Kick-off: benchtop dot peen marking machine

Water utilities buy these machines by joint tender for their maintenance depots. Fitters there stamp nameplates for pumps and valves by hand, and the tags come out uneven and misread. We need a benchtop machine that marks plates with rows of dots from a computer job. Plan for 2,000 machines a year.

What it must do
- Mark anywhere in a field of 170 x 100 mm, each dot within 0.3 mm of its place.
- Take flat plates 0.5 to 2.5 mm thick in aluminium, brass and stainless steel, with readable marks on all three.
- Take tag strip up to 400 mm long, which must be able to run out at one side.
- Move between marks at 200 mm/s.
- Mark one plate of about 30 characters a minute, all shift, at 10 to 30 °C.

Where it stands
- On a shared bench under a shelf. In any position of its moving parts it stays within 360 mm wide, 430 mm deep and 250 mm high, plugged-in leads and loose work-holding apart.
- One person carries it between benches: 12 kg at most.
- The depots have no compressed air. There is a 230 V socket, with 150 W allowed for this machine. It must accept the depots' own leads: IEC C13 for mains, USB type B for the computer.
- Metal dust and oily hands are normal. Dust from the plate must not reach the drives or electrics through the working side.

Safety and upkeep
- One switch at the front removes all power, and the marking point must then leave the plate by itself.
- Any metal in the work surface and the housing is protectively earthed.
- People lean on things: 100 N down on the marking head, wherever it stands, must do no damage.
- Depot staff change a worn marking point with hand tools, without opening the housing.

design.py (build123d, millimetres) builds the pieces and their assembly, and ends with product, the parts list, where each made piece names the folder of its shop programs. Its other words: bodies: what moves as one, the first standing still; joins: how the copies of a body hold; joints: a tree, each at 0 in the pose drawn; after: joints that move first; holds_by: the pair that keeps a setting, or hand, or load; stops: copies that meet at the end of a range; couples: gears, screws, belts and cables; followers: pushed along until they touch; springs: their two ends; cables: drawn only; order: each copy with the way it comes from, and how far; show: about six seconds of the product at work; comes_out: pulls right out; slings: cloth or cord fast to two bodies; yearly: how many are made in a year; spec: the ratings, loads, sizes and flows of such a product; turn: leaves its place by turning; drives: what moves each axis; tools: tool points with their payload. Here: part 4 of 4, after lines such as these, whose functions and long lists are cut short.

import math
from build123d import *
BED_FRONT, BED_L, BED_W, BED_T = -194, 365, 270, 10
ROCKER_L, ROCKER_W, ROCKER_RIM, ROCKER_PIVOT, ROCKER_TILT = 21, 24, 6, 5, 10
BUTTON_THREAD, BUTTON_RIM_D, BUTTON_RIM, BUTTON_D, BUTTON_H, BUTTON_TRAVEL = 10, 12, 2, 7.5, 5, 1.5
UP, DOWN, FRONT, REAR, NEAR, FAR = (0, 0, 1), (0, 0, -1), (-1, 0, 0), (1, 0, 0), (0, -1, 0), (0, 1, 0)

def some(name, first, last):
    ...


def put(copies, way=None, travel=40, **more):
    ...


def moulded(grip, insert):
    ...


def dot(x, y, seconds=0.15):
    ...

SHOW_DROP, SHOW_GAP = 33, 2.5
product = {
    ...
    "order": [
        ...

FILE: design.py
        {"group": "head", "steps": [
            put("Head body-1"), put("Pole piece-1", UP), put("Plunger guide-1", UP),
            {"group": "coil", "steps": [put("Bobbin-1"), put("Coil-1", in_place="wound")]}, put("@coil", UP), put("Coil pad-1", UP),
            put("Plunger-1", UP), put("Damper-1", UP), put("Head cap-1", UP),
            {"group": "nose", "steps": [put("Nose-1"), put("Return spring-1", UP), put("Marking pin-1", UP)]}, put("@nose", DOWN),
            put("Height stud-1", UP), put("Bellows-1", UP, 110), *moulded("Lock ring-1", "Thread insert-2"), put("Cable tie-1", in_place="tied")]},
        {"group": "arm", "steps": [
            put("Arm-1"), put("Blanking screw-1", UP), put("@head", DOWN, 60), put("Key screw-1", NEAR),
            *moulded("Handwheel-1", "Thread insert-1")]},
        put("@arm", FRONT, 190), put(some("Arm screw", 1, 4), UP), put(some("Arm screw", 5, 6), FAR), put("Y flag-1", UP), put(some("Flag screw", 3, 4), UP),
        put("Head socket-1", UP), put("Head plug-1", FRONT, 20), put("Lead clip-1", FAR), put("Clip screw-1", FAR), put(some("Lead clip", 2, 3), UP), put(some("Clip screw", 2, 3), UP),
        put(["Rear strip-1", "Side strip-1"], UP, 10), put(some("Strip screw", 1, 4), UP, 15),
        put("Clamp bar-1", UP, 20), put("Knob washer-1", UP), *moulded("Clamp knob-1", "Knob bolt-1"),
        {"group": "cover", "steps": [put("Cover wrap-1"), put("Cover side-1", NEAR), put("Cover side-2", FAR), put("Earth stud-1", FRONT), put("Earth washer-1", FRONT), put("Earth lug-5", FRONT), put("Earth lock washer-3", FRONT), put("Earth nut-1", FRONT)]},
        put("@cover", REAR, 190), put(some("Cover screw", 1, 2), NEAR), put(some("Cover screw", 3, 4), FAR), put(some("Cover screw", 5, 6), REAR),
    ],
    "show": [
        {"move": {"power": 2 * ROCKER_TILT}, "seconds": 0.3},
        {"move": {"x": -65, "y": 40}, "seconds": 0.6},
        {"move": {"x": 85, "y": 95}, "seconds": 1},
        {"move": {"handwheel": 360 * SHOW_DROP, "lock ring": 360 * SHOW_DROP}, "seconds": 1.2},
        {"move": {"start": BUTTON_TRAVEL}, "seconds": 0.15}, {"move": {"start": 0}, "seconds": 0.15},
        *[step for x, y in ((85, 80), (85, 65), (85, 50), (85, 35), (75, 50), (65, 35), (65, 65), (65, 80)) for step in dot(x, y)],
        {"move": {"handwheel": 0, "lock ring": 0}, "seconds": 0.8},
        {"move": {"x": 0, "y": 0}, "seconds": 0.6},
    ],
    "spec": {
        "grams": 9000,
        "size": [None, BED_W + 4.4, None],
        "volts": 230, "watts": 150,
        "mates": [["Cross beam-1", "NEMA 17"], ["Y support-1", "NEMA 17"]],
        "loads": [{"on": "Head body-1", "newtons": 35, "way": UP}, {"on": "Handwheel-1", "newtons": 100, "way": DOWN}],  # the striker's recoil; a hand leaning on the head
    },
}
